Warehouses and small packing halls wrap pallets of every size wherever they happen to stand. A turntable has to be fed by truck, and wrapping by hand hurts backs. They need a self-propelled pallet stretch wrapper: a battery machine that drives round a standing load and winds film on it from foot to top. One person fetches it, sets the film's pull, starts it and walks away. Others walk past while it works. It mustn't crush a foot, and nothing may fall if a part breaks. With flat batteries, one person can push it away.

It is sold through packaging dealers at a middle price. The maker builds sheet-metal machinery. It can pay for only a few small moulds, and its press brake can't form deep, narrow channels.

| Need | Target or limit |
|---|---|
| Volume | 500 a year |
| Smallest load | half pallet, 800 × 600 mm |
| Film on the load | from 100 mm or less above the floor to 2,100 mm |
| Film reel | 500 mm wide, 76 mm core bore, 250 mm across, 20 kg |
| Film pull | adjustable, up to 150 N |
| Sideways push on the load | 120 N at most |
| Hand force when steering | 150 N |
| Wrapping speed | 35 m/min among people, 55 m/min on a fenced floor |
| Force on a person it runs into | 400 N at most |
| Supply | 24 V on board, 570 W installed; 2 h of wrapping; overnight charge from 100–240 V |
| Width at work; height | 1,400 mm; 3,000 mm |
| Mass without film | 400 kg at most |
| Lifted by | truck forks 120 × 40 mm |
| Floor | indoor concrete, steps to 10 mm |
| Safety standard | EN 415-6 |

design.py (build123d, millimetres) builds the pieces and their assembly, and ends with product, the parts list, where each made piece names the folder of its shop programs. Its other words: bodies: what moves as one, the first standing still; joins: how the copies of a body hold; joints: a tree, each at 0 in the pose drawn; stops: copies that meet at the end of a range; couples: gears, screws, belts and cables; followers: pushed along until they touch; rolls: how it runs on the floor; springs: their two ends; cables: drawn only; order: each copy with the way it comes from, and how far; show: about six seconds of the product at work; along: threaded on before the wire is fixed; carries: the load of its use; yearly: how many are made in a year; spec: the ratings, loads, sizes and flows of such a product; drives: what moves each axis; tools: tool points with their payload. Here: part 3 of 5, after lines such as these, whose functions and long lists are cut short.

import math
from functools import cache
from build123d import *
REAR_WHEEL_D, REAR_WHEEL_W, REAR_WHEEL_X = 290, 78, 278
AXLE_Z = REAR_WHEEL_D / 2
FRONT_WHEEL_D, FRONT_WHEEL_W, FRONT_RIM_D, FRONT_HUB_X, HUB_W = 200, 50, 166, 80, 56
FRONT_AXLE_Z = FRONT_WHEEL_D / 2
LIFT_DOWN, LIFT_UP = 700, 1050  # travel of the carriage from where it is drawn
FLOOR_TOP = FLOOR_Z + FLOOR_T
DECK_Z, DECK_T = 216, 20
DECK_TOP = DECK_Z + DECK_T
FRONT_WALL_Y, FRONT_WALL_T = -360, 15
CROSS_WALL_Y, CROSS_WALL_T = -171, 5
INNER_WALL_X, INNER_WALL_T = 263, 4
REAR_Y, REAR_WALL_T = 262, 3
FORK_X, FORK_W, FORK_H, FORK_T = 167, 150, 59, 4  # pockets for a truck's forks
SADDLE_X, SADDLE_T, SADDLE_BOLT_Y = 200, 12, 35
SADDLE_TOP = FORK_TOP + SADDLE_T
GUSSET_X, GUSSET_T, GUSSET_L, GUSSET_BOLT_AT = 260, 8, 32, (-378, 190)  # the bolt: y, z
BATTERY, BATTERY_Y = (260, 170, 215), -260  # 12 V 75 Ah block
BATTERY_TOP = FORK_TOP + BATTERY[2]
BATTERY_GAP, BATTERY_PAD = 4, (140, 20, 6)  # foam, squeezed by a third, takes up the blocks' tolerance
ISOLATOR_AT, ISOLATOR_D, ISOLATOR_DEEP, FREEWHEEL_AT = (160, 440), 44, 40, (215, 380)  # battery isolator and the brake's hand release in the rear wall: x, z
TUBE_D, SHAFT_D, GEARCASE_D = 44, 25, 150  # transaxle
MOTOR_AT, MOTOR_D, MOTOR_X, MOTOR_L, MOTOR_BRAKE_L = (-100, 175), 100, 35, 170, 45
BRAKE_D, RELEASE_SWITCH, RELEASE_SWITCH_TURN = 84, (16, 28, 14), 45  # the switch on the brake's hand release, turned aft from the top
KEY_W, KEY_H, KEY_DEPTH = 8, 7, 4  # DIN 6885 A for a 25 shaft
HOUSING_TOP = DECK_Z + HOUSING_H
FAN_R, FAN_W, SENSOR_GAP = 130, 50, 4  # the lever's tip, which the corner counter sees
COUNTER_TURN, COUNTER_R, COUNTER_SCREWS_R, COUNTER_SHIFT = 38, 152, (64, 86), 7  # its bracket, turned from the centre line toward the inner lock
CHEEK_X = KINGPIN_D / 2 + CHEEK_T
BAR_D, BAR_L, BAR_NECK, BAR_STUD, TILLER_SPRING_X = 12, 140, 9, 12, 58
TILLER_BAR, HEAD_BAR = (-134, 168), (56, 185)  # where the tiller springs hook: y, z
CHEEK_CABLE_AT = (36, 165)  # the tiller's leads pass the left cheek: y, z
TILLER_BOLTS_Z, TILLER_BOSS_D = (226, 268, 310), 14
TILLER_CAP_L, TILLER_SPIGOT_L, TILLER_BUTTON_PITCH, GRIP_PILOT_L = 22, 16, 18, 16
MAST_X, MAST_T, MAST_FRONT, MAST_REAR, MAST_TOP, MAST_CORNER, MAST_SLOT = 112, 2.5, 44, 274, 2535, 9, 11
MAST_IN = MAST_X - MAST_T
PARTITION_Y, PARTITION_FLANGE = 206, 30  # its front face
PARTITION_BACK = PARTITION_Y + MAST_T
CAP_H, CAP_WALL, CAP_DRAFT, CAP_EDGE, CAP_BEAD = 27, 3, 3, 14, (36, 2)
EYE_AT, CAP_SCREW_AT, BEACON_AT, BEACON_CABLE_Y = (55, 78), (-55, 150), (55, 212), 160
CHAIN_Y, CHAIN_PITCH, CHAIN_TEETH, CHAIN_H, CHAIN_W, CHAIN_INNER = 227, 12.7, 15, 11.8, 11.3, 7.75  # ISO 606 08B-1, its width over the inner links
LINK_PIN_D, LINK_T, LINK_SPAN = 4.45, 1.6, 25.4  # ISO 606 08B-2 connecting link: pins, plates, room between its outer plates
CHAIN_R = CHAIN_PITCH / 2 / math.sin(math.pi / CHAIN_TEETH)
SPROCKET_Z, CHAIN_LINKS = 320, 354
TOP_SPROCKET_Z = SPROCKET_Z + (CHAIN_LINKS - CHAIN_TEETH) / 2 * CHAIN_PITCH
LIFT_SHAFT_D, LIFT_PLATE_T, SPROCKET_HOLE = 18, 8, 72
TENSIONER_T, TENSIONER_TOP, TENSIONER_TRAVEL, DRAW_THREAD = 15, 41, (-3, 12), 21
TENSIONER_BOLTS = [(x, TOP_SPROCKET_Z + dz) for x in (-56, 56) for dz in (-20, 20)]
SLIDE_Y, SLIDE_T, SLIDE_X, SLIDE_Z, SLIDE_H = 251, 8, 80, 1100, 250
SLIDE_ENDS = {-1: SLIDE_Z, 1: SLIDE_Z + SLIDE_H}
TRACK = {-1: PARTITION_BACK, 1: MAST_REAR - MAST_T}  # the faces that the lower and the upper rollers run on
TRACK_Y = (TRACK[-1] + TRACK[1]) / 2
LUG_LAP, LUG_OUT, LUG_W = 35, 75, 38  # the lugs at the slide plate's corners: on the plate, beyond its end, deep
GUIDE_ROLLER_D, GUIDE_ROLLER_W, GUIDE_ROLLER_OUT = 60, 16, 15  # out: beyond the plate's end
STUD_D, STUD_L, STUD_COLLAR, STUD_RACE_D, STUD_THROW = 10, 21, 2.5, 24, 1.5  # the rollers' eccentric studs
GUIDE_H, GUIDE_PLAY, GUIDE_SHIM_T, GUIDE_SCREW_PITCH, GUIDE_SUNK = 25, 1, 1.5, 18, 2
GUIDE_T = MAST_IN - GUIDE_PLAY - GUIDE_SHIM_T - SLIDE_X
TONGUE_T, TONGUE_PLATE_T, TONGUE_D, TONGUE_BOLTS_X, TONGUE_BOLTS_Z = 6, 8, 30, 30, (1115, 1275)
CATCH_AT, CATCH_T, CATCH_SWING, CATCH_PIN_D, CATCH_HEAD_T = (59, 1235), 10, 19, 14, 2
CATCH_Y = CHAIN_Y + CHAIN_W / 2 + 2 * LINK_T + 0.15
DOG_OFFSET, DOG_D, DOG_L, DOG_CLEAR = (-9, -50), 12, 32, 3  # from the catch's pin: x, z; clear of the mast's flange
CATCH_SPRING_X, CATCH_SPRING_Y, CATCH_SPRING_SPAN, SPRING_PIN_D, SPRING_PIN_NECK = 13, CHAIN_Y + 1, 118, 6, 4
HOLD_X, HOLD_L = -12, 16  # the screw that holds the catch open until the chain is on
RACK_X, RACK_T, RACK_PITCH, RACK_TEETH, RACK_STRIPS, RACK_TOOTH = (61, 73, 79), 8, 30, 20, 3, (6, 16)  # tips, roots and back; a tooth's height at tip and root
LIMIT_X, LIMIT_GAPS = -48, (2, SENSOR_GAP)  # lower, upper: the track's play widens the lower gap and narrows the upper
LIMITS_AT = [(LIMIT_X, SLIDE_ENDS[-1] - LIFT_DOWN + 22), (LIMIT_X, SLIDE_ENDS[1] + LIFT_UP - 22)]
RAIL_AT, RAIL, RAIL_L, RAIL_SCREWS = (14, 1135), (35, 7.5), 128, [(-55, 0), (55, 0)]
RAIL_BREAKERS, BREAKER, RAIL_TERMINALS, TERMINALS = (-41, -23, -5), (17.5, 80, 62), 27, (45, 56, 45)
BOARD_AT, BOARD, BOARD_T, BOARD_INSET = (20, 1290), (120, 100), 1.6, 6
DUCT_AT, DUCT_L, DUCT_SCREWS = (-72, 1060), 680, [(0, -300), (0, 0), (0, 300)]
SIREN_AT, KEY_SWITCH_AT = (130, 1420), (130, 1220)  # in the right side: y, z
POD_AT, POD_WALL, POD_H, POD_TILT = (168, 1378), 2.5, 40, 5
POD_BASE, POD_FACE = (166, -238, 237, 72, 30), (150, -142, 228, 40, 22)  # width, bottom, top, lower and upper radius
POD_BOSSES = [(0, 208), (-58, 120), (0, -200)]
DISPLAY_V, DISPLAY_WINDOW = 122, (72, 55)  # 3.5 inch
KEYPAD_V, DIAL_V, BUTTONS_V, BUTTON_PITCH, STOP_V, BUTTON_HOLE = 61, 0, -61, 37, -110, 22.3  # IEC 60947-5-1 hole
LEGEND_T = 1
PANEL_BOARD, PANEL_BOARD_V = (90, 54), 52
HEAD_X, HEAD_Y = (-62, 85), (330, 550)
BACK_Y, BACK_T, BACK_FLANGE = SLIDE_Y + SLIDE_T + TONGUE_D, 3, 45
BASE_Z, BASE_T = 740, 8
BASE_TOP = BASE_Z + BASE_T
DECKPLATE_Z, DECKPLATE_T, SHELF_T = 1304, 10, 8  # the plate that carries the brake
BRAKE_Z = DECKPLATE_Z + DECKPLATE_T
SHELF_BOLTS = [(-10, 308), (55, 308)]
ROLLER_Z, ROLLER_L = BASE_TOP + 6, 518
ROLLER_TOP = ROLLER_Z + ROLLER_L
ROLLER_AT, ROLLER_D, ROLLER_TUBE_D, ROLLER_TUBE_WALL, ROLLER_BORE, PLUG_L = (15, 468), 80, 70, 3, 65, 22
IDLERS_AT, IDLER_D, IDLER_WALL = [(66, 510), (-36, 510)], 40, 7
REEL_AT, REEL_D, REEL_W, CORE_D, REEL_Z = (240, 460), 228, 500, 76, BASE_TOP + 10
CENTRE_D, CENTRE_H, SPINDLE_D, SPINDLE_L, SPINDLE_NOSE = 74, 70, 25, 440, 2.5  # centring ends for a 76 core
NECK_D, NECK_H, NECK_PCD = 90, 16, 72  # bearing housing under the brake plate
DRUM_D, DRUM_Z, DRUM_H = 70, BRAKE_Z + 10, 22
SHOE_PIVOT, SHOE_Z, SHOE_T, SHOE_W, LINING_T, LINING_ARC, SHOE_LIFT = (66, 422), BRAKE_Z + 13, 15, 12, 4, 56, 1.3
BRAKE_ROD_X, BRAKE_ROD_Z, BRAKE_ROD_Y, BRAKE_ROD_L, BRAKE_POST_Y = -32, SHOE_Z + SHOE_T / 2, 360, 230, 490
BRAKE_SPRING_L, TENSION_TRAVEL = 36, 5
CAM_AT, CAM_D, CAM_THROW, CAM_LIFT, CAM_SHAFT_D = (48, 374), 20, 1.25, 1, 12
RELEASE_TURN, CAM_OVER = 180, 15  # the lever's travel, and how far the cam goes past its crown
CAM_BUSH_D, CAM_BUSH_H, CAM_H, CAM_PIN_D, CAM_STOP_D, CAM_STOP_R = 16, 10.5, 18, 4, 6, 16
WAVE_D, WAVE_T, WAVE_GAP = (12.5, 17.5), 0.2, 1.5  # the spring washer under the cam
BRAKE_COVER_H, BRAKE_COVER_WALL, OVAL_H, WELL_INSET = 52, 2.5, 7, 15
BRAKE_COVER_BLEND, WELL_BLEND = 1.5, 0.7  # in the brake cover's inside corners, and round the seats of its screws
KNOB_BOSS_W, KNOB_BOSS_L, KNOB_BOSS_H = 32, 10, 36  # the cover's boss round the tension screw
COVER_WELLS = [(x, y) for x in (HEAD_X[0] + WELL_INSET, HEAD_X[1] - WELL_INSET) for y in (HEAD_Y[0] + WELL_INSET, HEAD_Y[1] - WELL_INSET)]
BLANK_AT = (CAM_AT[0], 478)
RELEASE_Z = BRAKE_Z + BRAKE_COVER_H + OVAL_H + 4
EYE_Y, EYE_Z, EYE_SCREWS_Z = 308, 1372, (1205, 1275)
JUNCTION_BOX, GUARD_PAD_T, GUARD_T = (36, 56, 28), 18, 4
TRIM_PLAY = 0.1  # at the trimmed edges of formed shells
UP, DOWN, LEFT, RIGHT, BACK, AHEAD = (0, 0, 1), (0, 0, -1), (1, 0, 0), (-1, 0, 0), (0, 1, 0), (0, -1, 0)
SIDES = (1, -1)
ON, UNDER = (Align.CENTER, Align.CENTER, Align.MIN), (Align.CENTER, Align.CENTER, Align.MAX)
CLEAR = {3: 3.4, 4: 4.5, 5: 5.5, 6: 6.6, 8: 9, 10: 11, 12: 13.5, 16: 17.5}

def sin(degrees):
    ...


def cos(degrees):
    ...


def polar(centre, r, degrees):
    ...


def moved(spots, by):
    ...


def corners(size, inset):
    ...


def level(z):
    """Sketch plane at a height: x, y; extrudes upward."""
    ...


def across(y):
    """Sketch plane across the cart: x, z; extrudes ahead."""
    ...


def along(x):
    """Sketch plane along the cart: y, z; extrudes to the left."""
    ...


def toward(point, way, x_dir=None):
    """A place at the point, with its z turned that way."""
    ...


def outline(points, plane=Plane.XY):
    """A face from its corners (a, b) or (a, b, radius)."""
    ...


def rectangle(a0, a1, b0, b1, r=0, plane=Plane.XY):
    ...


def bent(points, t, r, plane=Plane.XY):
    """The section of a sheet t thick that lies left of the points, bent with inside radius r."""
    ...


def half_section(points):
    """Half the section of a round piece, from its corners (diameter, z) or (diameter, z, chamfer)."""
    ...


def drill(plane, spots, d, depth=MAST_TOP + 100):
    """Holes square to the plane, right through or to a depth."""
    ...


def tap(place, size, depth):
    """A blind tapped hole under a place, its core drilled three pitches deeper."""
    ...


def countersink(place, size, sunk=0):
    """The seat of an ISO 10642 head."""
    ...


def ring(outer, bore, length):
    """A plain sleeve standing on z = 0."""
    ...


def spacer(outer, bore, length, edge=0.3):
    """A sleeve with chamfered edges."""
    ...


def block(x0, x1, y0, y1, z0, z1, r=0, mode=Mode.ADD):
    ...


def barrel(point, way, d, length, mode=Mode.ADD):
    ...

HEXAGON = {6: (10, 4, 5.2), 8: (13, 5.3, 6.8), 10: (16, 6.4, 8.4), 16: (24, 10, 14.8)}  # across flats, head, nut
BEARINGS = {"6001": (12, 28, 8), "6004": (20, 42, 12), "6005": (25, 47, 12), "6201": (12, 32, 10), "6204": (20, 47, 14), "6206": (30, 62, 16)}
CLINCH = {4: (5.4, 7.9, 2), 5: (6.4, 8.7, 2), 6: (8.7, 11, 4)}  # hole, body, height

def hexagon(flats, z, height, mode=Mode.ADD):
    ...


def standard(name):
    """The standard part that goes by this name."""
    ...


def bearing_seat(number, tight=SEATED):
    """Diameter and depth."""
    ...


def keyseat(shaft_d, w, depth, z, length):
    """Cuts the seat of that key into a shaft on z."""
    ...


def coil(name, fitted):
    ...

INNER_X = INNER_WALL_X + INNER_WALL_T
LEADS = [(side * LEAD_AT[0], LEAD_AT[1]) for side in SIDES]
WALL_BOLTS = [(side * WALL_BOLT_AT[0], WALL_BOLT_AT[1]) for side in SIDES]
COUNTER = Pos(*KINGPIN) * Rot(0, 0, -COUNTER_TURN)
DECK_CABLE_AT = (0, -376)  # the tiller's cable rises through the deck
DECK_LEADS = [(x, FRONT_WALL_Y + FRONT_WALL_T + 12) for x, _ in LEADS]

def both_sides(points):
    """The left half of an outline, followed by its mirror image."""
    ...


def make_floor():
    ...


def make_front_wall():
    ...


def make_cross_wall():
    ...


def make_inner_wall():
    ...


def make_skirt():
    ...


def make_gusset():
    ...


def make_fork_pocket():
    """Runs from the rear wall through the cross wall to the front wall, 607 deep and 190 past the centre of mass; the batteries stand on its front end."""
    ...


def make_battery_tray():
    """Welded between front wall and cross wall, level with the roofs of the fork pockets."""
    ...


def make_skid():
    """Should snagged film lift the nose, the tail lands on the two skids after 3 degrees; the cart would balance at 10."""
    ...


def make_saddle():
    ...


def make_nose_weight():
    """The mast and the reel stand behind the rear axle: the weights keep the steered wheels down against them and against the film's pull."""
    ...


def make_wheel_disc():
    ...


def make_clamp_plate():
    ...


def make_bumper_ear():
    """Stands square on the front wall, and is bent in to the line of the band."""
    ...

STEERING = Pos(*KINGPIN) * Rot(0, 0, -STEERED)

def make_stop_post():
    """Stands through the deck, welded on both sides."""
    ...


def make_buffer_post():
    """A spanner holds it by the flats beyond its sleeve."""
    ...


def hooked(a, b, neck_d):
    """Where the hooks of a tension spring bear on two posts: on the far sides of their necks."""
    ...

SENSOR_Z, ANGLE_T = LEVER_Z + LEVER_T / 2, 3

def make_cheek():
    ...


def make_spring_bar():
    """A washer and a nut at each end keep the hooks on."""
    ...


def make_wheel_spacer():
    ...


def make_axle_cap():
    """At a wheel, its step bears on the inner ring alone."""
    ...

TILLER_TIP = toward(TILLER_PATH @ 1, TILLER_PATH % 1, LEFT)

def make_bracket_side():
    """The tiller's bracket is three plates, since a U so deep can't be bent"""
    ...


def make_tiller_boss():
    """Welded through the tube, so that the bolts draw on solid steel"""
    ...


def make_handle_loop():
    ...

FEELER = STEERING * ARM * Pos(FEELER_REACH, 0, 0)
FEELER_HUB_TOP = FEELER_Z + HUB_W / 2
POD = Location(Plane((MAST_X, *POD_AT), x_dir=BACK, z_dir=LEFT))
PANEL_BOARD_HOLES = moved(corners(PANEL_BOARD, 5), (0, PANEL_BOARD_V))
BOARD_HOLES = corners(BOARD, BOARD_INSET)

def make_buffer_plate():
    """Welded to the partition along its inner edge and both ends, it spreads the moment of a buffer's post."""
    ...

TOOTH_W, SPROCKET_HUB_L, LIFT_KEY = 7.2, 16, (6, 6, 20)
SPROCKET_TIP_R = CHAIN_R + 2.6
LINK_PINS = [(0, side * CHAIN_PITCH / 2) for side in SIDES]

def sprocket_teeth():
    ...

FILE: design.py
def drive_sprocket():
    with BuildPart() as part:
        sprocket_teeth()
        barrel((0, 0, TOOTH_W / 2), UP, 38, SPROCKET_HUB_L)
        Hole(LIFT_SHAFT_D / 2)
        block(0, LIFT_SHAFT_D / 2 + 2.8, -LIFT_KEY[0] / 2, LIFT_KEY[0] / 2, -10, 30, mode=Mode.SUBTRACT)
        barrel((0, 0, 13), BACK, 6, 20, Mode.SUBTRACT)
    return part.part


def top_sprocket():
    seat, w = bearing_seat("6201")
    with BuildPart() as part:
        sprocket_teeth()
        Cylinder(21, w)
        Hole(seat / 2)
    return part.part


def chain():
    """Side plates and the backs of the rollers as one band, with the bushes of its two end links"""
    span = TOP_SPROCKET_Z - SPROCKET_Z
    with BuildPart() as part:
        for r, w, mode in ((CHAIN_R + CHAIN_H / 2, CHAIN_W, Mode.ADD), (SPROCKET_TIP_R + 0.05, CHAIN_INNER, Mode.SUBTRACT), (CHAIN_R - CHAIN_H / 2, CHAIN_W, Mode.SUBTRACT)):
            extrude(rectangle(-r, r, -r, span + r, r), w / 2, both=True, mode=mode)
        drill(Plane.XY, moved(LINK_PINS, (CHAIN_R, CATCH_AT[1] - SPROCKET_Z)), LINK_PIN_D + 0.05)
    return part.part


STUB_L = CHAIN_Y - PARTITION_Y - BEARINGS["6201"][2] / 2


def make_tensioner():
    """Carries the top sprocket; the draw bolt pulls it up to tension the chain."""
    with BuildPart() as part:
        block(-72, 72, -44, TENSIONER_TOP, 0, TENSIONER_T, 6)
        for x, z in moved(TENSIONER_BOLTS, (0, -TOP_SPROCKET_Z)):
            block(x - 3.5, x + 3.5, z - TENSIONER_TRAVEL[1] - 3.5, z - TENSIONER_TRAVEL[0] + 3.5, 0, TENSIONER_T, 3.5, Mode.SUBTRACT)
        drill(Plane.XY, [(0, 0)], 16)
        tap(toward((0, TENSIONER_TOP, TENSIONER_T / 2), BACK), 8, DRAW_THREAD)
    return part.part


def make_sprocket_stub():
    d, _, w = BEARINGS["6201"]
    groove = STUB_L + w
    with BuildPart() as part:
        revolve(half_section([(0, -TENSIONER_T), (16.04, -TENSIONER_T, 1), (16.04, 0), (18, 0), (18, STUB_L), (d, STUB_L), (d, groove), (10, groove), (10, groove + 1.25), (d, groove + 1.25), (d, groove + 3.5, 0.5), (0, groove + 3.5)]), Axis.Z)
    return part.part


TONGUE_BOLTS = [(side * TONGUE_BOLTS_X, z) for side in SIDES for z in TONGUE_BOLTS_Z]
GUIDE_SCREWS = [side * GUIDE_SCREW_PITCH / 2 for side in SIDES]
LINK_AT, HOLD_AT = (CHAIN_R, CATCH_AT[1]), (HOLD_X, CATCH_AT[1])
DOG_AT = (CATCH_AT[0] + DOG_OFFSET[0], CATCH_AT[1] + DOG_OFFSET[1])
SPRING_PINS = [(CATCH_SPRING_X, CATCH_AT[1] - drop) for drop in (0, CATCH_SPRING_SPAN)]
CATCH_SPRING = hooked(*[(x, CATCH_SPRING_Y, z) for x, z in SPRING_PINS], SPRING_PIN_NECK)


def dog_window():
    """The arc that the dog swings in: its ends stop the catch, and its upper edge backs the dog in a fall."""
    r, start, play = math.hypot(*DOG_OFFSET), math.degrees(math.atan2(*DOG_OFFSET[::-1])), 0.2
    short = math.degrees(play / r)
    arc = Edge.make_three_point_arc(*[polar(CATCH_AT, r, start + turn) for turn in (short, CATCH_SWING / 2, CATCH_SWING - short)])
    with BuildSketch(across(SLIDE_Y)) as sketch:
        SlotArc(arc, DOG_D + 2 * play)
    return sketch.sketch


def make_slide_plate():
    (low, high), x, ear = SLIDE_ENDS.values(), SLIDE_X, SLIDE_X + 12  # the ear backs the dog's window
    with BuildPart() as part:
        extrude(outline([(-x, low), (x, low), (x, DOG_AT[1] - 42), (ear, DOG_AT[1] - 24, 10), (ear, CATCH_AT[1], 10), (x, CATCH_AT[1] + 30), (x, high), (-x, high)], across(SLIDE_Y + SLIDE_T)), SLIDE_T)
        face = across(SLIDE_Y)
        extrude(rectangle(-62, -26, low + 45, high - 45, 15, face), -SLIDE_T, mode=Mode.SUBTRACT)
        drill(face, [CATCH_AT], CATCH_PIN_D)
        extrude(dog_window(), SLIDE_T, dir=BACK, mode=Mode.SUBTRACT)
        drill(face, SPRING_PINS[1:], SPRING_PIN_D - 0.05)
        drill(face, [HOLD_AT], CLEAR[6])
    return part.part


def make_tongue():
    """Reaches through the mast's slot to the carriage."""
    with BuildPart() as part:
        block(-TONGUE_T / 2, TONGUE_T / 2, BACK_Y - TONGUE_D, BACK_Y - TONGUE_PLATE_T, TONGUE_BOLTS_Z[0] - 10, TONGUE_BOLTS_Z[1] + 10)
    return part.part


def make_tongue_plate():
    with BuildPart() as part:
        extrude(rectangle(-TONGUE_BOLTS_X - 16, TONGUE_BOLTS_X + 16, TONGUE_BOLTS_Z[0] - 20, TONGUE_BOLTS_Z[1] + 20, 6, across(BACK_Y)), TONGUE_PLATE_T)
        drill(across(BACK_Y), TONGUE_BOLTS, 8)
    return part.part


def stud_at(end):
    """The stud of a lower (-1) or an upper (1) roller: y, z. The carriage's overhang keeps the lower ones on the partition and the upper ones on the rear flanges."""
    return TRACK[end] - end * GUIDE_ROLLER_D / 2, SLIDE_ENDS[end] + end * GUIDE_ROLLER_OUT


def guide_z(end):
    return SLIDE_ENDS[end] + end * (LUG_OUT - GUIDE_H / 2)


def roller_lug(end):
    """Its step sits on a corner of the slide plate; it carries a roller, and beyond that a side guide."""
    front, back = TRACK_Y - LUG_W / 2, TRACK_Y + LUG_W / 2
    steps = [(front, -LUG_LAP, 10), (SLIDE_Y, -LUG_LAP), (SLIDE_Y, 0), (back, 0), (back, LUG_OUT, 4), (front, LUG_OUT, 4)]
    with BuildPart() as part:
        extrude(outline([(y, SLIDE_ENDS[end] + end * out, *r) for y, out, *r in steps], along(0)), SLIDE_T)
        drill(Plane.YZ, [stud_at(end)], STUD_D + 0.2)
        drill(Plane.YZ, [(TRACK_Y + y, guide_z(end)) for y in GUIDE_SCREWS], 5)
    return part.part


def make_lower_roller_lug():
    return roller_lug(-1)


def make_upper_roller_lug():
    return roller_lug(1)


def guide_stud():
    """With the inner ring of its bearing; z = 0 lies on the lug. Turned by the socket in its end, it moves the roller 1.5 mm either way, until all four bear and the carriage hangs plumb."""
    with BuildPart() as part:
        revolve(half_section([(0, -STUD_L), (STUD_D, -STUD_L, 1), (STUD_D, 0), (0, 0)]), Axis.Z)
        hexagon(5, -STUD_L, 5, Mode.SUBTRACT)
        barrel((STUD_THROW, 0, 0), UP, STUD_RACE_D, STUD_COLLAR + GUIDE_ROLLER_W)
    return part.part


def guide_roller():
    return spacer(GUIDE_ROLLER_D, STUD_RACE_D + 0.2, GUIDE_ROLLER_W, 1)


def make_guide():
    """Slides, greased, on the mast's side and takes the side thrust alone. x runs out from its shim, y along the mast."""
    half, lead_in = GUIDE_H / 2, 2
    with BuildPart() as part:
        extrude(outline([(0, -half), (GUIDE_T - lead_in, -half), (GUIDE_T, lead_in - half), (GUIDE_T, half - lead_in), (GUIDE_T - lead_in, half), (0, half)]), LUG_W / 2, both=True)
        drill(Plane.YZ, [(0, z) for z in GUIDE_SCREWS], CLEAR[5])
        for z in GUIDE_SCREWS:
            countersink(toward((GUIDE_T, 0, z), LEFT), 5, GUIDE_SUNK)
    return part.part


def make_guide_shim():
    """Picked from 0.5 to 2.5 mm, so that each guide has 1 mm of play where the mast is narrowest."""
    with BuildPart() as part:
        extrude(rectangle(1 - GUIDE_H / 2, GUIDE_H / 2 - 1, 1 - LUG_W / 2, LUG_W / 2 - 1, 2, Plane.YZ), -GUIDE_SHIM_T)
        drill(Plane.YZ, [(0, z) for z in GUIDE_SCREWS], CLEAR[5])
    return part.part

def make_catch():
    """Anti-fall catch. The carriage hangs on the chain by its tail, which holds it open while the chain carries over 70 N. On the way down with a bare core,
    less rollers, guides and 150 N of film, it carries 190 N. If the chain parts or the drive lets go, the spring (2 Nm) swings the dog into the rack,
    and the load draws it to the root; the controller stops on the encoder's missing pulses."""
    (x, z), (dog_x, dog_z), tail = CATCH_AT, DOG_AT, HOLD_X - 10
    with BuildPart() as part:
        extrude(outline([(tail, z + 10, 6), (tail, z - 10, 6), (CATCH_SPRING_X, z - 16), (dog_x - 15, z - 16, 8), (dog_x - 15, dog_z - 15, 14), (dog_x + 15, dog_z - 15, 14), (x + 19, z + 16, 14), (CATCH_SPRING_X, z + 16)], across(CATCH_Y + CATCH_T)), CATCH_T)
        face = across(CATCH_Y)
        drill(face, [CATCH_AT], CATCH_PIN_D)
        drill(face, [DOG_AT], DOG_D - 0.03)
        drill(face, moved(LINK_PINS, LINK_AT), LINK_PIN_D + 0.05)
        drill(face, SPRING_PINS[:1], SPRING_PIN_D - 0.05)
        drill(face, [HOLD_AT], 6)  # its screw, run 9 mm in, stands in the slide plate and holds the catch open
    return part.part


RACK_L = RACK_TEETH * RACK_PITCH
RACK_Z = DOG_AT[1] - 0.5 - math.ceil(LIFT_DOWN / RACK_PITCH) * RACK_PITCH


def make_rack():
    """Stitch-welded inside the left rear flange. The dog lands on the flat top of a tooth, after one pitch of fall at most."""
    (tip, root, back), (land, heel) = RACK_X, RACK_TOOTH
    tops = [(k + 0.5) * RACK_PITCH + heel / 2 for k in range(RACK_TEETH)]
    teeth = [p for z in tops for p in ((root, z - heel, 1), (tip, z - land), (tip, z), (root, z, 1))]
    with BuildPart() as part:
        extrude(outline([(back, 0), (root, 0), *teeth, (root, RACK_L), (back, RACK_L)], across(MAST_REAR - MAST_T)), RACK_T)
    return part.part


CATCH_CLIP_Y = CATCH_Y - 0.3


def make_catch_pin():
    """Pressed through the slide plate from behind; z = 0 is the plate's front."""
    tight, free, groove = CATCH_PIN_D + 0.06, CATCH_PIN_D - 0.15, SLIDE_Y - CATCH_CLIP_Y
    with BuildPart() as part:
        revolve(half_section([(0, -SLIDE_T - CATCH_HEAD_T), (20, -SLIDE_T - CATCH_HEAD_T, 0.5), (20, -SLIDE_T), (tight, -SLIDE_T), (tight, -1), (free, 0), (free, groove), (12, groove), (12, groove + 1.35),
                              (free, groove + 1.35), (free, groove + 4.5, 0.5), (0, groove + 4.5)]), Axis.Z)  # fmt: skip
    return part.part


def make_catch_spacer():
    return spacer(20, CATCH_PIN_D + 0.2, SLIDE_Y - CATCH_Y - CATCH_T - 0.2)


LINK_FRONT = CHAIN_Y - CHAIN_W / 2 - 0.05


def link_plate(thick=LINK_T):
    with BuildPart() as part:
        block(-CHAIN_H / 2, CHAIN_H / 2, -(CHAIN_PITCH + CHAIN_H) / 2, (CHAIN_PITCH + CHAIN_H) / 2, 0, thick, CHAIN_H / 2)
        drill(Plane.XY, LINK_PINS, LINK_PIN_D + 0.05)
    return part.part


def chain_link():
    """The pin link of a duplex connecting link: the catch stands on it in place of the second strand.
    With the slide raised to a hand hole, the chain's two ends are pushed on its pins from the front, and then its plate and spring clip."""
    with BuildPart() as part:
        block(-CHAIN_H / 2, CHAIN_H / 2, -(CHAIN_PITCH + CHAIN_H) / 2, (CHAIN_PITCH + CHAIN_H) / 2, -LINK_T, 0, CHAIN_H / 2)
        for spot in LINK_PINS:
            barrel((*spot, 0), UP, LINK_PIN_D, LINK_SPAN + LINK_T + 3)
    return part.part


def spring_pin(length):
    """The spring hooks into its neck, which is at z = 0; its shank points to -z."""
    d = SPRING_PIN_D
    with BuildPart() as part:
        revolve(half_section([(0, 4 - length), (d, 4 - length, 0.5), (d, -1), (SPRING_PIN_NECK, -1), (SPRING_PIN_NECK, 1), (d, 1), (d, 4, 0.5), (0, 4)]), Axis.Z)
    return part.part


def make_catch_spring():
    return coil("Catch spring", (CATCH_SPRING[1] - CATCH_SPRING[0]).length)


# ================================================================ electrics in the mast
def on_partition(x, z, ahead=0):
    return toward((x, PARTITION_Y - ahead, z), AHEAD, LEFT)


def bare_board(size, holes):
    with BuildPart() as part:
        block(-size[0] / 2, size[0] / 2, -size[1] / 2, size[1] / 2, 0, BOARD_T, 3)
        drill(Plane.XY, holes, 3.2)
    return part.part


def make_control_board():
    return bare_board(BOARD, BOARD_HOLES)


def make_panel_board():
    return bare_board(PANEL_BOARD, corners(PANEL_BOARD, 5))


def terminal_rail():
    """EN 60715 top-hat rail."""
    (w, h), hat = RAIL, RAIL[0] / 2 - 4
    with BuildPart() as part:
        extrude(outline(both_sides([(hat, 0), (hat, h - 1), (w / 2, h - 1), (w / 2, h), (hat - 1, h), (hat - 1, 1.5)]), Plane.YZ), RAIL_L / 2, both=True)
        drill(Plane.XY, RAIL_SCREWS, CLEAR[4])
    return part.part


def rail_device(width, length, high):
    """A breaker or terminal block; its feet snap behind the rail's flanges."""
    (w, h), barb = RAIL, 0.5
    with BuildPart() as part:
        block(-width / 2, width / 2, -length / 2, length / 2, h - 3, high)
        extrude(outline(both_sides([(w / 2, h - 3), (w / 2 - barb, h - 1.1), (w / 2, h - 1.1), (w / 2, h)]), Plane.YZ), width, both=True, mode=Mode.SUBTRACT)
    return part.part


def cable_duct():
    with BuildPart() as part:
        block(-15, 15, -DUCT_L / 2, DUCT_L / 2, 0, 45)
        block(-13.5, 13.5, -DUCT_L / 2, DUCT_L / 2, 1.5, 45, mode=Mode.SUBTRACT)
        for k in range(-8, 9):
            block(-15, 15, 40 * k - 8, 40 * k + 8, 10, 45, mode=Mode.SUBTRACT)
        drill(Plane.XY, DUCT_SCREWS, CLEAR[4])
    return part.part


# ================================================================ panel pod
POD_FACE_PLANE = Plane((0, 0, POD_H), x_dir=LEFT, z_dir=(0, sin(POD_TILT), cos(POD_TILT)))
PANEL = POD * Location(POD_FACE_PLANE)
BUTTONS = [(k * BUTTON_PITCH, BUTTONS_V) for k in (-1, 0, 1)]
KEYPAD_TAIL = (0, KEYPAD_V)


def pod_outline(sizes, inset, plane):
    width, bottom, top, low_r, top_r = sizes
    x = width / 2 - inset
    return outline([(-x, bottom + inset, low_r - inset), (x, bottom + inset, low_r - inset), (x, top - inset, top_r - inset), (-x, top - inset, top_r - inset)], plane)


@cache
def pod_body(inset=0):
    skirt = 5 - 0.6 * inset
    with BuildPart() as part:
        loft([pod_outline(POD_BASE, inset, Plane.XY), pod_outline(POD_BASE, inset + 0.25, level(skirt)), pod_outline(POD_FACE, 0.7 * inset, POD_FACE_PLANE.offset(-inset))], ruled=True)
        fillet(part.faces().filter_by(POD_FACE_PLANE).sort_by(Axis.Z)[-1].edges(), 7 - inset)
    return part.part


@cache
def pod_room():
    """What the mould's core forms: the hollow, less the three screw bosses."""
    with BuildPart() as bosses, Locations(*POD_BOSSES):
        Cone(3.8, 4.2, 40, align=ON)
        Cone(1.75, 1.4, 40, align=ON, mode=Mode.SUBTRACT)
    with BuildPart() as part:
        add(pod_body(POD_WALL))
        add(bosses.part, mode=Mode.SUBTRACT)
    return part.part


def make_pod():
    w, h = DISPLAY_WINDOW
    with BuildPart() as part:
        add(pod_body())
        add(pod_room(), mode=Mode.SUBTRACT)
        block(-w / 2, w / 2, DISPLAY_V - h / 2, DISPLAY_V + h / 2, 0, 60, 3, Mode.SUBTRACT)
        drill(POD_FACE_PLANE, [*BUTTONS, (0, STOP_V), (0, DIAL_V)], BUTTON_HOLE, 6)
        drill(POD_FACE_PLANE, [KEYPAD_TAIL], 12, 6)
    return part.part


def make_display_glass():
    with BuildPart() as part:
        extrude(outline([(-52, KEYPAD_V + 27, 4), (52, KEYPAD_V + 27, 4), (55, 206, 12), (-55, 206, 12)]), LEGEND_T)
    return part.part


def make_legend_plate():
    with BuildPart() as part:
        extrude(outline([(-56, BUTTONS_V + 20, 6), (-54, STOP_V - 24, 40), (54, STOP_V - 24, 40), (56, BUTTONS_V + 20, 6)]), LEGEND_T)
        drill(Plane.XY, [*BUTTONS, (0, STOP_V)], BUTTON_HOLE)
    return part.part


def keypad():
    with BuildPart() as part:
        block(-52, 52, -24, 24, 0, 1, 8)
        for x, y in [(x, y) for x in (-32, 0, 32) for y in (-11, 11)]:
            barrel((x, y, 1), UP, 17, 1.2)
    return part.part


def display():
    with BuildPart() as part:
        block(-42, 42, -34, 34, -6, 0, 2)
    return part.part


# ================================================================ film carriage
NECK_SCREWS = [polar(ROLLER_AT, NECK_PCD / 2, angle) for angle in (90, 210, 330)]
BRAKE_POST_AT = (BRAKE_ROD_X, BRAKE_POST_Y)
EYE_SCREWS = [(EYE_Y, z) for z in EYE_SCREWS_Z]
DRUM_TOP = DRUM_Z + DRUM_H
CAM_STOPS = moved([((CAM_PIN_D + CAM_STOP_D) / 2, side * CAM_STOP_R) for side in SIDES], CAM_AT)


def make_carriage_back():
    x0, x1 = HEAD_X
    with BuildPart() as part:
        extrude(bent([(x0, BACK_Y + BACK_FLANGE), (x0, BACK_Y), (x1, BACK_Y), (x1, BACK_Y + BACK_FLANGE)], BACK_T, BACK_T, level(BASE_TOP)), DECKPLATE_Z - BASE_TOP)
        drill(across(BACK_Y), TONGUE_BOLTS, CLEAR[8], 10)
        drill(along(x0), EYE_SCREWS, CLINCH[5][0], 10)
    return part.part


def base_outline():
    (x0, x1), (x, y) = HEAD_X, REEL_AT
    return outline([(x0 - 4, BACK_Y - 4, 4), (x1 + 4, BACK_Y - 4, 4), (x1 + 4, y - 70, 40), (x + 45, y - 45, 45), (x + 45, y + 45, 45), (x1, y + 75, 30), (x0 - 4, y + 75, 22)], level(BASE_Z))


def under_base(top, thick):
    with BuildPart() as part:
        extrude(Pos(0, 0, top - BASE_Z) * Face(base_outline().outer_wire().offset_2d(-2)), thick, dir=DOWN)
        drill(Plane.XY, [*IDLERS_AT, ROLLER_AT], 18)
        drill(Plane.XY, [REEL_AT], 24)
    return part.part


def make_guard_pad():
    """Soft foam: after the mat has switched, it gives 12 mm before a screw's head meets the foot; the carriage runs on for 8 at most."""
    return under_base(BASE_Z, GUARD_PAD_T)


def foot_guard():
    """A switch mat under the pad: a foot beneath the carriage stops both drives."""
    return under_base(BASE_Z - GUARD_PAD_T, GUARD_T)


def make_carriage_base():
    with BuildPart() as part:
        extrude(base_outline(), BASE_T)
        drill(Plane.XY, IDLERS_AT, CLEAR[6])
        drill(Plane.XY, [ROLLER_AT], CLEAR[8])
        drill(Plane.XY, [REEL_AT], CLEAR[10])
        countersink(toward((*REEL_AT, BASE_Z), DOWN), 10)
    return part.part


def make_carriage_shelf():
    x0, x1, y = HEAD_X[0] + BACK_T, HEAD_X[1] - BACK_T, BACK_Y + BACK_T
    with BuildPart() as part:
        block(x0, x1, y, BACK_Y + BACK_FLANGE, DECKPLATE_Z - SHELF_T, DECKPLATE_Z, 4)
        drill(Plane.XY, SHELF_BOLTS, 8)
    return part.part


def make_brake_plate():
    with BuildPart() as part:
        block(*HEAD_X, BACK_Y, HEAD_Y[1], DECKPLATE_Z, BRAKE_Z, 14)
        drill(Plane.XY, [ROLLER_AT], 38)
        drill(Plane.XY, [CAM_AT], CAM_BUSH_D)
        drill(Plane.XY, CAM_STOPS, CAM_STOP_D - 0.03)
        drill(Plane.XY, SHELF_BOLTS, CLEAR[8])
        drill(Plane.XY, [*IDLERS_AT, *NECK_SCREWS, SHOE_PIVOT, BRAKE_POST_AT], CLEAR[6])
        drill(Plane.XY, COVER_WELLS, 4)
    return part.part


def stub_pin(collar_d, collar_l, bearing, size):
    """A roller turns on it; it is screwed to a plate at z = 0."""
    d, _, w = BEARINGS[bearing]
    with BuildPart() as part:
        revolve(half_section([(0, 0), (collar_d, 0, 0.5), (collar_d, collar_l), (d, collar_l), (d, collar_l + w, 0.5), (0, collar_l + w)]), Axis.Z)
        if collar_l > 20:
            tap(toward((0, 0, 0), DOWN), size, 2 * size)
        else:
            Hole(size / 2)
    return part.part


def make_lower_idler_pin():
    return stub_pin(16, ROLLER_Z - BASE_TOP, "6001", 6)


def make_upper_idler_pin():
    return stub_pin(16, DECKPLATE_Z - ROLLER_TOP, "6001", 6)


def make_roller_pin():
    return stub_pin(26, ROLLER_Z - BASE_TOP, "6004", 8)


def bored_tube(d, wall, seat, deep):
    bore = d - 2 * wall
    with BuildPart() as part:
        revolve(half_section([(seat, 0, 0.4), (d, 0, 0.4), (d, ROLLER_L, 0.4), (seat, ROLLER_L, 0.4), (seat, ROLLER_L - deep), (bore, ROLLER_L - deep), (bore, deep), (seat, deep)]), Axis.Z)
    return part.part


def make_idler():
    return bored_tube(IDLER_D, IDLER_WALL, *bearing_seat("6001"))


def make_roller_tube():
    return bored_tube(ROLLER_TUBE_D, ROLLER_TUBE_WALL, ROLLER_BORE, PLUG_L)


def make_roller_cover():
    return ring(ROLLER_D, ROLLER_TUBE_D + 0.1, ROLLER_L - 4)


def make_roller_plug():
    seat, w = bearing_seat("6004")
    d = ROLLER_BORE + 0.08
    with BuildPart() as part:
        revolve(half_section([(seat, 0, 0.5), (d, 0, 0.5), (d, PLUG_L, 1), (34, PLUG_L), (34, w), (seat, w)]), Axis.Z)
    return part.part


DRUM_KEY_L = 20
DRUM_KEY_Z = DRUM_TOP - 16


def make_roller_journal():
    """Top end of the brake roller; z = 0 is the end of the tube."""
    d, seat, top = ROLLER_BORE + 0.08, DECKPLATE_Z - BEARINGS["6005"][2] - ROLLER_TOP, DRUM_TOP - 0.5 - ROLLER_TOP
    with BuildPart() as part:
        revolve(half_section([(0, -PLUG_L), (d, -PLUG_L, 1), (d, 0, 0.5), (31, 0), (31, seat), (SHAFT_D, seat), (SHAFT_D, top, 0.7), (0, top)]), Axis.Z)
        keyseat(SHAFT_D, KEY_W, KEY_DEPTH, DRUM_KEY_Z - ROLLER_TOP, DRUM_KEY_L)
        tap(Pos(0, 0, top), 8, 18)
    return part.part


def make_roller_housing():
    seat, w = bearing_seat("6005")
    with BuildPart() as part:
        revolve(half_section([(40, -NECK_H), (NECK_D, -NECK_H, 2), (NECK_D, 0, 0.5), (seat, 0, 0.5), (seat, -w), (40, -w)]), Axis.Z)
        drill(Plane.XY, moved(NECK_SCREWS, (-ROLLER_AT[0], -ROLLER_AT[1])), 6)
    return part.part


def make_brake_drum():
    """z = 0 bears on the bearing's inner ring."""
    low, top = DRUM_Z - DECKPLATE_Z, DRUM_TOP - DECKPLATE_Z
    with BuildPart() as part:
        revolve(half_section([(SHAFT_D, 0, 0.3), (31.5, 0), (31.5, 1), (36, 1), (36, low), (DRUM_D, low, 0.5), (DRUM_D, top, 0.5), (SHAFT_D, top, 0.3)]), Axis.Z)
        block(0, SHAFT_D / 2 + KEY_H - KEY_DEPTH + 0.3, -KEY_W / 2, KEY_W / 2, 0, top, mode=Mode.SUBTRACT)
    return part.part


SHOE_FRONT = SHOE_PIVOT[1] - SHOE_W / 2


def make_brake_shoe():
    """The spring presses its long arm toward the drum; the cam lifts it by its tail."""
    (x, y), tail, cradle = SHOE_PIVOT, CAM_AT[0] + CAM_D / 2 + CAM_THROW - CAM_LIFT, DRUM_D / 2 + LINING_T
    (xa, ya), (xb, _) = (polar(ROLLER_AT, cradle, 270 + side * LINING_ARC / 2) for side in SIDES)
    back, end = SHOE_FRONT + SHOE_W, BRAKE_ROD_X - 13
    with BuildPart() as part:
        extrude(outline([(end, SHOE_FRONT, 3), (tail - 4, SHOE_FRONT, 3), (tail, y - 22), (tail, CAM_AT[1] - 12, 3), (tail + SHOE_W, CAM_AT[1] - 12, 3), (x + 11, y + 11, 10), (xa, ya), (xb, ya), (xb - 8, back, 4), (end, back, 3)], level(SHOE_Z)), SHOE_T)
        drill(Plane.XY, [ROLLER_AT], 2 * cradle)
        drill(Plane.XY, [SHOE_PIVOT], 10)
        drill(across(y), [(BRAKE_ROD_X, BRAKE_ROD_Z)], 10, SHOE_W)
    return part.part


def make_brake_lining():
    with BuildPart() as part:
        revolve(rectangle(DRUM_D / 2, DRUM_D / 2 + LINING_T, 0, SHOE_T, plane=Plane.XZ.rotated((0, 0, -LINING_ARC / 2))), Axis.Z, LINING_ARC)
    return part.part


SHOE_CLIP_Z = SHOE_Z + SHOE_T + 0.2


def make_shoe_pivot():
    seat, groove = SHOE_Z - BRAKE_Z, SHOE_CLIP_Z - BRAKE_Z
    with BuildPart() as part:
        revolve(half_section([(0, 0), (18, 0, 0.5), (18, seat), (9.95, seat), (9.95, groove), (8, groove), (8, groove + 1.05), (9.95, groove + 1.05), (9.95, groove + 3, 0.5), (0, groove + 3)]), Axis.Z)
        tap(toward((0, 0, 0), DOWN), 6, 10)
    return part.part


def make_brake_post():
    """The nut of the tension screw."""
    rod = BRAKE_ROD_Z - BRAKE_Z
    with BuildPart() as part:
        revolve(half_section([(0, 0), (18, 0, 0.5), (18, rod + 10, 1), (0, rod + 10)]), Axis.Z)
        drill(Plane.XZ, [(0, rod)], 8)
        tap(toward((0, 0, 0), DOWN), 6, 10)
    return part.part


SEAT_T = 10


def make_spring_seat():
    """Its rim is the pointer under the slot in the cover."""
    with BuildPart() as part:
        revolve(half_section([(8, -SEAT_T), (20, -SEAT_T), (20, -2), (28, -2, 0.5), (28, 0, 0.5), (14, 0), (14, 4, 0.5), (8, 4)]), Axis.Z)
    return part.part


def make_brake_spring():
    return coil("Brake spring", BRAKE_SPRING_L)


def star_knob():
    """DIN 6336, 50 across, tapped M8 at z = 0."""
    with BuildPart() as part:
        revolve(half_section([(0, 0), (18, 0), (18, 14), (50, 17), (50, 32, 4), (0, 32)]), Axis.Z)
        drill(Plane.XY, [polar((0, 0), 29, 360 * k / 7) for k in range(7)], 15)
        barrel((0, 0, 0), UP, 8, 18, Mode.SUBTRACT)
    return part.part


CAM_Z, CAM_TOP = CAM_BUSH_H + WAVE_GAP, RELEASE_Z - BRAKE_Z + 18
CAM_PIN_Z, CAM_CLIP_Z = CAM_Z + 5, -DECKPLATE_T - 1.25
CAM_CENTRE = polar((0, 0), CAM_THROW, CAM_OVER - RELEASE_TURN)


def make_cam_bush():
    """Carries the cam's shaft up to just under the shoe; z = 0 is the top of the plate."""
    bore, tight = CAM_SHAFT_D + 0.1, CAM_BUSH_D + 0.05
    with BuildPart() as part:
        revolve(half_section([(bore, -DECKPLATE_T), (tight, -DECKPLATE_T, 0.5), (tight, 0), (CAM_D, 0, 0.5), (CAM_D, CAM_BUSH_H, 0.5), (bore, CAM_BUSH_H)]), Axis.Z)
    return part.part


def wave_washer():
    """Three waves press the cam against the shaft's clip, so that the lever doesn't flop while the cam is clear of the shoe."""
    rise = WAVE_GAP + 0.3 - WAVE_T
    rims = [Edge.make_spline([(*polar((0, 0), d / 2, a), rise * sin(1.5 * a) ** 2 - 0.15) for a in range(0, 360, 10)], periodic=True) for d in WAVE_D]
    with BuildPart() as part:
        add(Solid.extrude(Face.make_surface_from_curves(*rims), (0, 0, WAVE_T)))
    return part.part


def make_cam_shaft():
    d = CAM_SHAFT_D
    with BuildPart() as part:
        revolve(half_section([(0, CAM_CLIP_Z - 2.5), (d, CAM_CLIP_Z - 2.5, 0.5), (d, CAM_CLIP_Z), (10, CAM_CLIP_Z), (10, CAM_CLIP_Z + 1.25), (d, CAM_CLIP_Z + 1.25), (d, CAM_TOP, 0.5), (0, CAM_TOP)]), Axis.Z)
        block(5, d, -d, d, CAM_TOP - 16, CAM_TOP, mode=Mode.SUBTRACT)
        drill(Plane.XZ, [(0, CAM_PIN_Z)], CAM_PIN_D - 0.03)
    return part.part


def make_release_cam():
    """An eccentric, pinned to its shaft. Half a turn of the lever (30 N) lifts the shoe and passes the crown, so that the shoe holds the pin on its stop."""
    with BuildPart() as part:
        barrel((*CAM_CENTRE, CAM_Z), UP, CAM_D, CAM_H)
        drill(Plane.XY, [(0, 0)], CAM_SHAFT_D)
        drill(Plane.XZ, [(0, CAM_PIN_Z)], CAM_PIN_D - 0.03)
    return part.part


def release_lever():
    with BuildPart() as part:
        revolve(half_section([(0, 0), (30, 0, 1), (30, 27, 3), (0, 27)]), Axis.Z)
        extrude(outline([(8, 13), (45, 27, 30), (88, 30, 3), (88, 38, 3), (42, 36, 30), (8, 26)], Plane.YZ), 9, both=True)
        barrel((0, 0, 0), UP, CAM_SHAFT_D, 18, Mode.SUBTRACT)
        barrel((0, 0, 9), LEFT, 6, 20, Mode.SUBTRACT)
    return part.part


def knob_boss(inset):
    """The boss that the tension screw comes out of."""
    half, top, end, lean = KNOB_BOSS_W / 2 - inset, KNOB_BOSS_H - inset, HEAD_Y[1] + KNOB_BOSS_L - inset, 2
    arch = [(-half, -5), (half, -5), (half - lean, top, half - 3), (lean - half, top, half - 3)]
    with BuildPart() as part:
        extrude(outline([(BRAKE_ROD_X + x, *rest) for x, *rest in arch], across(end + 1)), end + 6 - HEAD_Y[1])
        split(bisect_by=Plane((0, end, 0), z_dir=(0, -cos(lean), -sin(lean))))
        fillet(part.faces().sort_by(Axis.Y)[-1].edges().sort_by(Axis.Z)[1:], 4 - inset)
        split(bisect_by=Plane.XY)
    return part.part


def inside_corners(shape):
    """The edges where two faces meet in a notch."""
    sides = {}
    for face in shape.faces():
        for edge in face.edges():
            sides.setdefault(edge, []).append(face.normal_at(edge @ 0.5))
    return [edge for edge, n in sides.items() if n[0].get_angle(n[-1]) > 15 and shape.is_inside(edge @ 0.5 + (n[0] - n[-1]).normalized() * 0.1)]


@cache
def brake_cover_body(inset=0):
    (x0, x1), (y0, y1) = HEAD_X, HEAD_Y
    with BuildPart() as part:
        extrude(rectangle(x0 + inset, x1 - inset, y0 + inset, y1 - inset, 14 - inset), BRAKE_COVER_H - inset, taper=2)
        fillet(part.edges().group_by(Axis.Z)[-1], 7 - inset)
        r = 25 - 0.5 * inset
        extrude(rectangle(CAM_AT[0] - r, CAM_AT[0] + r, CAM_AT[1] - r, BLANK_AT[1] + r, r, level(BRAKE_COVER_H - inset)), OVAL_H, taper=35)
        fillet(part.edges().group_by(Axis.Z)[-1], BRAKE_COVER_BLEND + BRAKE_COVER_WALL - inset)
        add(knob_boss(inset))
        fillet(inside_corners(part.part), BRAKE_COVER_BLEND + inset)
    return part.part


@cache
def brake_cover_outside():
    """The skin with its screw wells and the ticks of the tension scale."""
    with BuildPart() as part:
        add(brake_cover_body())
        with Locations(level(4)), Locations(*COVER_WELLS):
            Cone(4.3, 5.2, BRAKE_COVER_H, align=ON, mode=Mode.SUBTRACT)
        fillet(inside_corners(part.part), WELL_BLEND)
        for k in range(-2, 3):
            y = SHOE_FRONT - BRAKE_SPRING_L - 1 + 3 * k
            block(BRAKE_ROD_X + 7, BRAKE_ROD_X + 14, y - 0.6, y + 0.6, BRAKE_COVER_H - 0.4, BRAKE_COVER_H, mode=Mode.SUBTRACT)
    return part.part


def make_brake_cover():
    pointer, rod = SHOE_FRONT - BRAKE_SPRING_L - 1, BRAKE_ROD_Z - BRAKE_Z
    with BuildPart() as room:
        add(brake_cover_body(BRAKE_COVER_WALL))
        with Locations(*COVER_WELLS):
            Cone(6.6, 7.6, BRAKE_COVER_H + 4, align=ON, mode=Mode.SUBTRACT)
        fillet(room.edges(Select.NEW).filter_by_position(Axis.Z, BRAKE_COVER_H / 2, BRAKE_COVER_H), BRAKE_COVER_BLEND)
    with BuildPart() as part:
        add(brake_cover_outside())
        add(room.part, mode=Mode.SUBTRACT)
        drill(Plane.XY, COVER_WELLS, CLEAR[4])
        drill(Plane.XY, [CAM_AT, BLANK_AT], CAM_SHAFT_D + 0.5)
        block(BRAKE_ROD_X - 4, BRAKE_ROD_X + 4, pointer - 11, pointer + 11, 40, 60, 4, Mode.SUBTRACT)
        extrude(outline([(BRAKE_ROD_X - 7, 0), (BRAKE_ROD_X + 7, 0), (BRAKE_ROD_X + 5, rod + 6, 4), (BRAKE_ROD_X - 5, rod + 6, 4)], across(HEAD_Y[1] + KNOB_BOSS_L)), 5, mode=Mode.SUBTRACT)
    return part.part


def make_photocell_bracket():
    with BuildPart() as part:
        extrude(rectangle(EYE_Y - 18, EYE_Y + 18, EYE_SCREWS_Z[0] - 12, EYE_Z + 20, 8, along(HEAD_X[0] - ANGLE_T)), ANGLE_T)
        drill(Plane.YZ, EYE_SCREWS, CLEAR[5])
        drill(Plane.YZ, [(EYE_Y, EYE_Z)], 18.3)
    return part.part


DRAG_D, DRAG_T, DRAG_RIM = 60, 4, 10
SPINDLE_CLIP_Z, SPINDLE_GROOVE_D = DRAG_T + CENTRE_H + 0.5, 23.9  # DIN 471


def make_spindle():
    """z = 0 stands on the carriage's base."""
    d, _, w = BEARINGS["6004"]
    groove = [(SPINDLE_D, SPINDLE_CLIP_Z), (SPINDLE_GROOVE_D, SPINDLE_CLIP_Z), (SPINDLE_GROOVE_D, SPINDLE_CLIP_Z + 1.3), (SPINDLE_D, SPINDLE_CLIP_Z + 1.3)]
    with BuildPart() as part:
        revolve(half_section([(0, 0.5), (d, 0.5, 0.7), (d, DRAG_T), (SPINDLE_D, DRAG_T), *groove, (SPINDLE_D, SPINDLE_L - w), (d, SPINDLE_L - w), (d, SPINDLE_L + SPINDLE_NOSE, 0.7), (0, SPINDLE_L + SPINDLE_NOSE)]), Axis.Z)
        tap(Pos(0, 0, SPINDLE_L + SPINDLE_NOSE), 8, 18)
        tap(toward((0, 0, 0.5), DOWN), 10, 29)
    return part.part


def spindle_clip():
    with BuildPart() as part:
        add(ring(31, SPINDLE_GROOVE_D, 1.2))
        block(0, SPINDLE_D, -1.5, 1.5, 0, 1.2, mode=Mode.SUBTRACT)
    return part.part


def make_drag_washer():
    """Clamped under the spindle's shoulder."""
    return ring(DRAG_D, BEARINGS["6004"][0] + 0.3, DRAG_T)


def make_lower_centre():
    """The reel's core stands on its flange. The reel's own weight presses its rim on the drag washer: 0.8 Nm when full, so that it doesn't overrun."""
    flange, bore, inner = REEL_Z - BASE_TOP - DRAG_T, SPINDLE_D + 0.3, DRAG_D - 2 * DRAG_RIM
    with BuildPart() as part:
        revolve(half_section([(inner, 0), (DRAG_D, 0), (DRAG_D, 1), (92, 1, 1), (92, flange, 1), (CENTRE_D, flange), (CENTRE_D, CENTRE_H, 8), (bore, CENTRE_H, 0.5), (bore, 1), (inner, 1)]), Axis.Z)
    return part.part


def make_upper_centre():
    """The cap on the spindle stands over its lip, so that a core can't pull it off."""
    seat, w = bearing_seat("6004", 0.1)
    with BuildPart() as part:
        revolve(half_section([(seat, 0, 0.5), (CENTRE_D, 0, 2), (CENTRE_D, CENTRE_H - 26), (56, CENTRE_H), (46, CENTRE_H), (46, w + 3), (34, w + 3), (34, w), (seat, w)]), Axis.Z)
    return part.part


def reel():
    with BuildPart() as part:
        revolve(half_section([(CORE_D, 0), (REEL_D, 0, 3), (REEL_D, REEL_W, 3), (CORE_D, REEL_W)]), Axis.Z)
    return part.part


# ================================================================ places
HERE = Location()
FLIPPED = Rot(0, 180, 0)
OVER = Rot(180, 0, 0)


def standing(spots, z, way=UP):
    return [toward((x, y, z), way, LEFT) for x, y in spots]


def facing(spots, y, way):
    return [toward((x, y, z), way, LEFT) for x, z in spots]


def sideways(x, y, z, side):
    return toward((side * x, y, z), (side, 0, 0), UP)


def lifted(places, z):
    return [place * Pos(0, 0, z) for place in places]


REAR_HUBS = [sideways(REAR_WHEEL_X, 0, AXLE_Z, side) for side in SIDES]
FRONT_HUBS = [STEERING * sideways(FRONT_HUB_X, 0, FRONT_AXLE_Z, side) for side in SIDES]
FEELER_HUB = FEELER * Pos(0, 0, FEELER_HUB_TOP) * OVER
IDLE_HUBS = [*FRONT_HUBS, FEELER_HUB]
WHEEL_BEARINGS = [hub * Pos(0, 0, z) for hub in IDLE_HUBS for z in (0, HUB_W - BEARINGS["6204"][2])]
KINGPIN_BEARINGS = [STEERING * Pos(0, 0, z) for z in (DECK_Z, HOUSING_TOP - BEARINGS["6206"][2])]
CAPPED = [*lifted(IDLE_HUBS, HUB_W), Pos(*ROLLER_AT, DRUM_TOP), Pos(*REEL_AT, BASE_TOP + SPINDLE_L + SPINDLE_NOSE)]
GROMMETS = [
    *standing([(BEACON_AT[0], BEACON_CABLE_Y)], MAST_TOP, DOWN),
    *standing([DECK_CABLE_AT, *DECK_LEADS], DECK_TOP, DOWN),
    *facing(LEADS, FRONT_WALL_Y, BACK),
    STEERING * sideways(CHEEK_X, *CHEEK_CABLE_AT, 1) * OVER,
]
CAM = Pos(*CAM_AT, BRAKE_Z)
BATTERIES_AT = [(side * BATTERY[0] / 2, BATTERY_Y) for side in SIDES]
BATTERY_PADS = [
    *facing([(x, DECK_Z - 40) for x, _ in BATTERIES_AT], CROSS_WALL_Y, AHEAD),
    *[toward((side * (BATTERY[0] + BATTERY_GAP), BATTERY_Y, DECK_Z + DECK_T / 2), (-side, 0, 0), BACK) for side in SIDES],
    *standing(BATTERIES_AT, BATTERY_TOP + BATTERY_GAP, DOWN),
]
TILLER_BOLTS = [(0, z) for z in TILLER_BOLTS_Z]
TILLER_FACE = TILLER_TIP * Pos(0, 0, TILLER_CAP_L)
DRIVE_SPROCKET = toward((0, CHAIN_Y, SPROCKET_Z), AHEAD, LEFT)
STUB = toward((0, PARTITION_Y, TOP_SPROCKET_Z), BACK, LEFT)
SLIDE_CORNERS = [(side, end) for side in SIDES for end in SLIDE_ENDS]
LUGS_X = (SLIDE_X - SLIDE_T, -SLIDE_X)
GUIDES = [toward((side * (SLIDE_X + GUIDE_SHIM_T), TRACK_Y, guide_z(end)), BACK, (side, 0, 0)) for side, end in SLIDE_CORNERS]
GUIDE_STUDS = [toward((side * SLIDE_X, *stud_at(end)), (side, 0, 0), (0, 0, -end)) for side, end in SLIDE_CORNERS]
GUIDE_ROLLERS = [stud * Pos(STUD_THROW, 0, STUD_COLLAR) for stud in GUIDE_STUDS]
BAR_ENDS = [STEERING * sideways(BAR_L / 2, *at, side) for at in (HEAD_BAR, TILLER_BAR) for side in SIDES]
BRAKE_END = MOTOR_X + MOTOR_L + MOTOR_BRAKE_L
RELEASE_SWITCH_AT = toward((BRAKE_END - RELEASE_SWITCH[0], *MOTOR_AT), LEFT, (0, sin(RELEASE_SWITCH_TURN), cos(RELEASE_SWITCH_TURN)))

SENSORS = [COUNTER * toward((0, FAN_R + SENSOR_GAP, SENSOR_Z), AHEAD), *[toward((x, SLIDE_Y - gap, z), BACK, LEFT) for (x, z), gap in zip(LIMITS_AT, LIMIT_GAPS)]]
SENSOR_NUTS = [COUNTER * toward((0, COUNTER_R + ANGLE_T, SENSOR_Z), BACK), COUNTER * toward((0, COUNTER_R, SENSOR_Z), AHEAD), *facing(LIMITS_AT, PARTITION_Y, AHEAD), *facing(LIMITS_AT, PARTITION_BACK, BACK)]
LIFT_BREAKER, CONTROL_BREAKER, CHARGER_BREAKER = (RAIL_AT[0] + x for x in RAIL_BREAKERS)
STANDOFF_L = 8
STANDOFFS = [*facing(moved(BOARD_HOLES, BOARD_AT), PARTITION_BACK, AHEAD), *[POD * Pos(x, y, -MAST_T) for x, y in PANEL_BOARD_HOLES]]
CAP_TOP = MAST_TOP + TRIM_PLAY + CAP_H
PANEL_BUTTONS = [PANEL * Pos(x, y, LEGEND_T) for x, y in BUTTONS]
RING_NUTS = [*[PANEL * Pos(x, y, -POD_WALL) * OVER for x, y in [*BUTTONS, (0, STOP_V), (0, DIAL_V)]], Pos(*BEACON_AT, CAP_TOP - CAP_WALL) * OVER, *[sideways(MAST_IN, *at, -1) * OVER for at in (SIREN_AT, KEY_SWITCH_AT)], *facing([FREEWHEEL_AT], REAR_Y, AHEAD)]
IDLER_BEARINGS = [Pos(*at, z) for at in IDLERS_AT for z in (ROLLER_Z, ROLLER_TOP - BEARINGS["6001"][2])]
SPINDLE_BEARING = Pos(*REEL_AT, BASE_TOP + SPINDLE_L - BEARINGS["6004"][2])
NECK_BEARING = Pos(*ROLLER_AT, DECKPLATE_Z - BEARINGS["6005"][2])
SPRING_SEAT = toward((BRAKE_ROD_X, SHOE_FRONT - BRAKE_SPRING_L, BRAKE_ROD_Z), BACK, LEFT)
KNOB = toward((BRAKE_ROD_X, BRAKE_ROD_Y + BRAKE_ROD_L - 16, BRAKE_ROD_Z), BACK, LEFT)
STOP_NUTS = [toward((BRAKE_ROD_X, BRAKE_POST_Y + side * (9 + TENSION_TRAVEL + k * HEXAGON[8][2]), BRAKE_ROD_Z), (0, side, 0), LEFT) for side in SIDES for k in (1, 2)]  # jammed in pairs
JUNCTION = toward((HEAD_X[0] - ANGLE_T, EYE_Y, sum(EYE_SCREWS_Z) / 2), RIGHT, AHEAD)
PHOTOCELL = toward((HEAD_X[0] - 22, EYE_Y, EYE_Z), RIGHT)

if __name__ == "__main__":
    skirt, inner_wall, gusset, fork_pocket, saddle = make_skirt(), make_inner_wall(), make_gusset(), make_fork_pocket(), make_saddle()
    wheel_disc, bumper_ear, clamp_plate, rack, cheek = make_wheel_disc(), make_bumper_ear(), make_clamp_plate(), make_rack(), make_cheek()
    spring_bar, wheel_spacer, axle_cap, handle_loop, guide = make_spring_bar(), make_wheel_spacer(), make_axle_cap(), make_handle_loop(), make_guide()
    stop_post, buffer_post, buffer_plate, idler = make_stop_post(), make_buffer_post(), make_buffer_plate(), make_idler()
    lower_pin, upper_pin, bracket_side, nose_weight, tiller_boss = make_lower_idler_pin(), make_upper_idler_pin(), make_bracket_side(), make_nose_weight(), make_tiller_boss()
    skid, guide_shim, lower_roller_lug, upper_roller_lug = make_skid(), make_guide_shim(), make_lower_roller_lug(), make_upper_roller_lug()
    S = standard
    assembly = Compound(
        children=[
            HERE * make_floor(),  # Floor
            *[Pos(side * FORK_X, 0, FLOOR_TOP) * fork_pocket for side in SIDES],  # Fork pocket
            *[Pos(side * SADDLE_X, 0, SADDLE_TOP) * saddle for side in SIDES],  # Saddle
            *[Pos(x, 0, 0) * inner_wall for x in (INNER_WALL_X, -INNER_X)],  # Inner wall
            HERE * make_cross_wall(),  # Cross wall
            HERE * make_front_wall(),  # Front wall
            HERE * make_battery_tray(),  # Battery tray
            *[Pos(side * (FORK_X - FORK_W / 2), 0, 0) * skid for side in SIDES],  # Skid
            *[Pos(side * GUSSET_X, 0, 0) * gusset for side in SIDES],  # Gusset
            *[sideways(GUSSET_X - GUSSET_T / 2, *GUSSET_BOLT_AT, side) * OVER * S("Gusset bolt") for side in SIDES],  # Gusset bolt
            *[at * S("Wall washer") for at in facing(WALL_BOLTS, FRONT_WALL_Y, AHEAD)],  # Wall washer
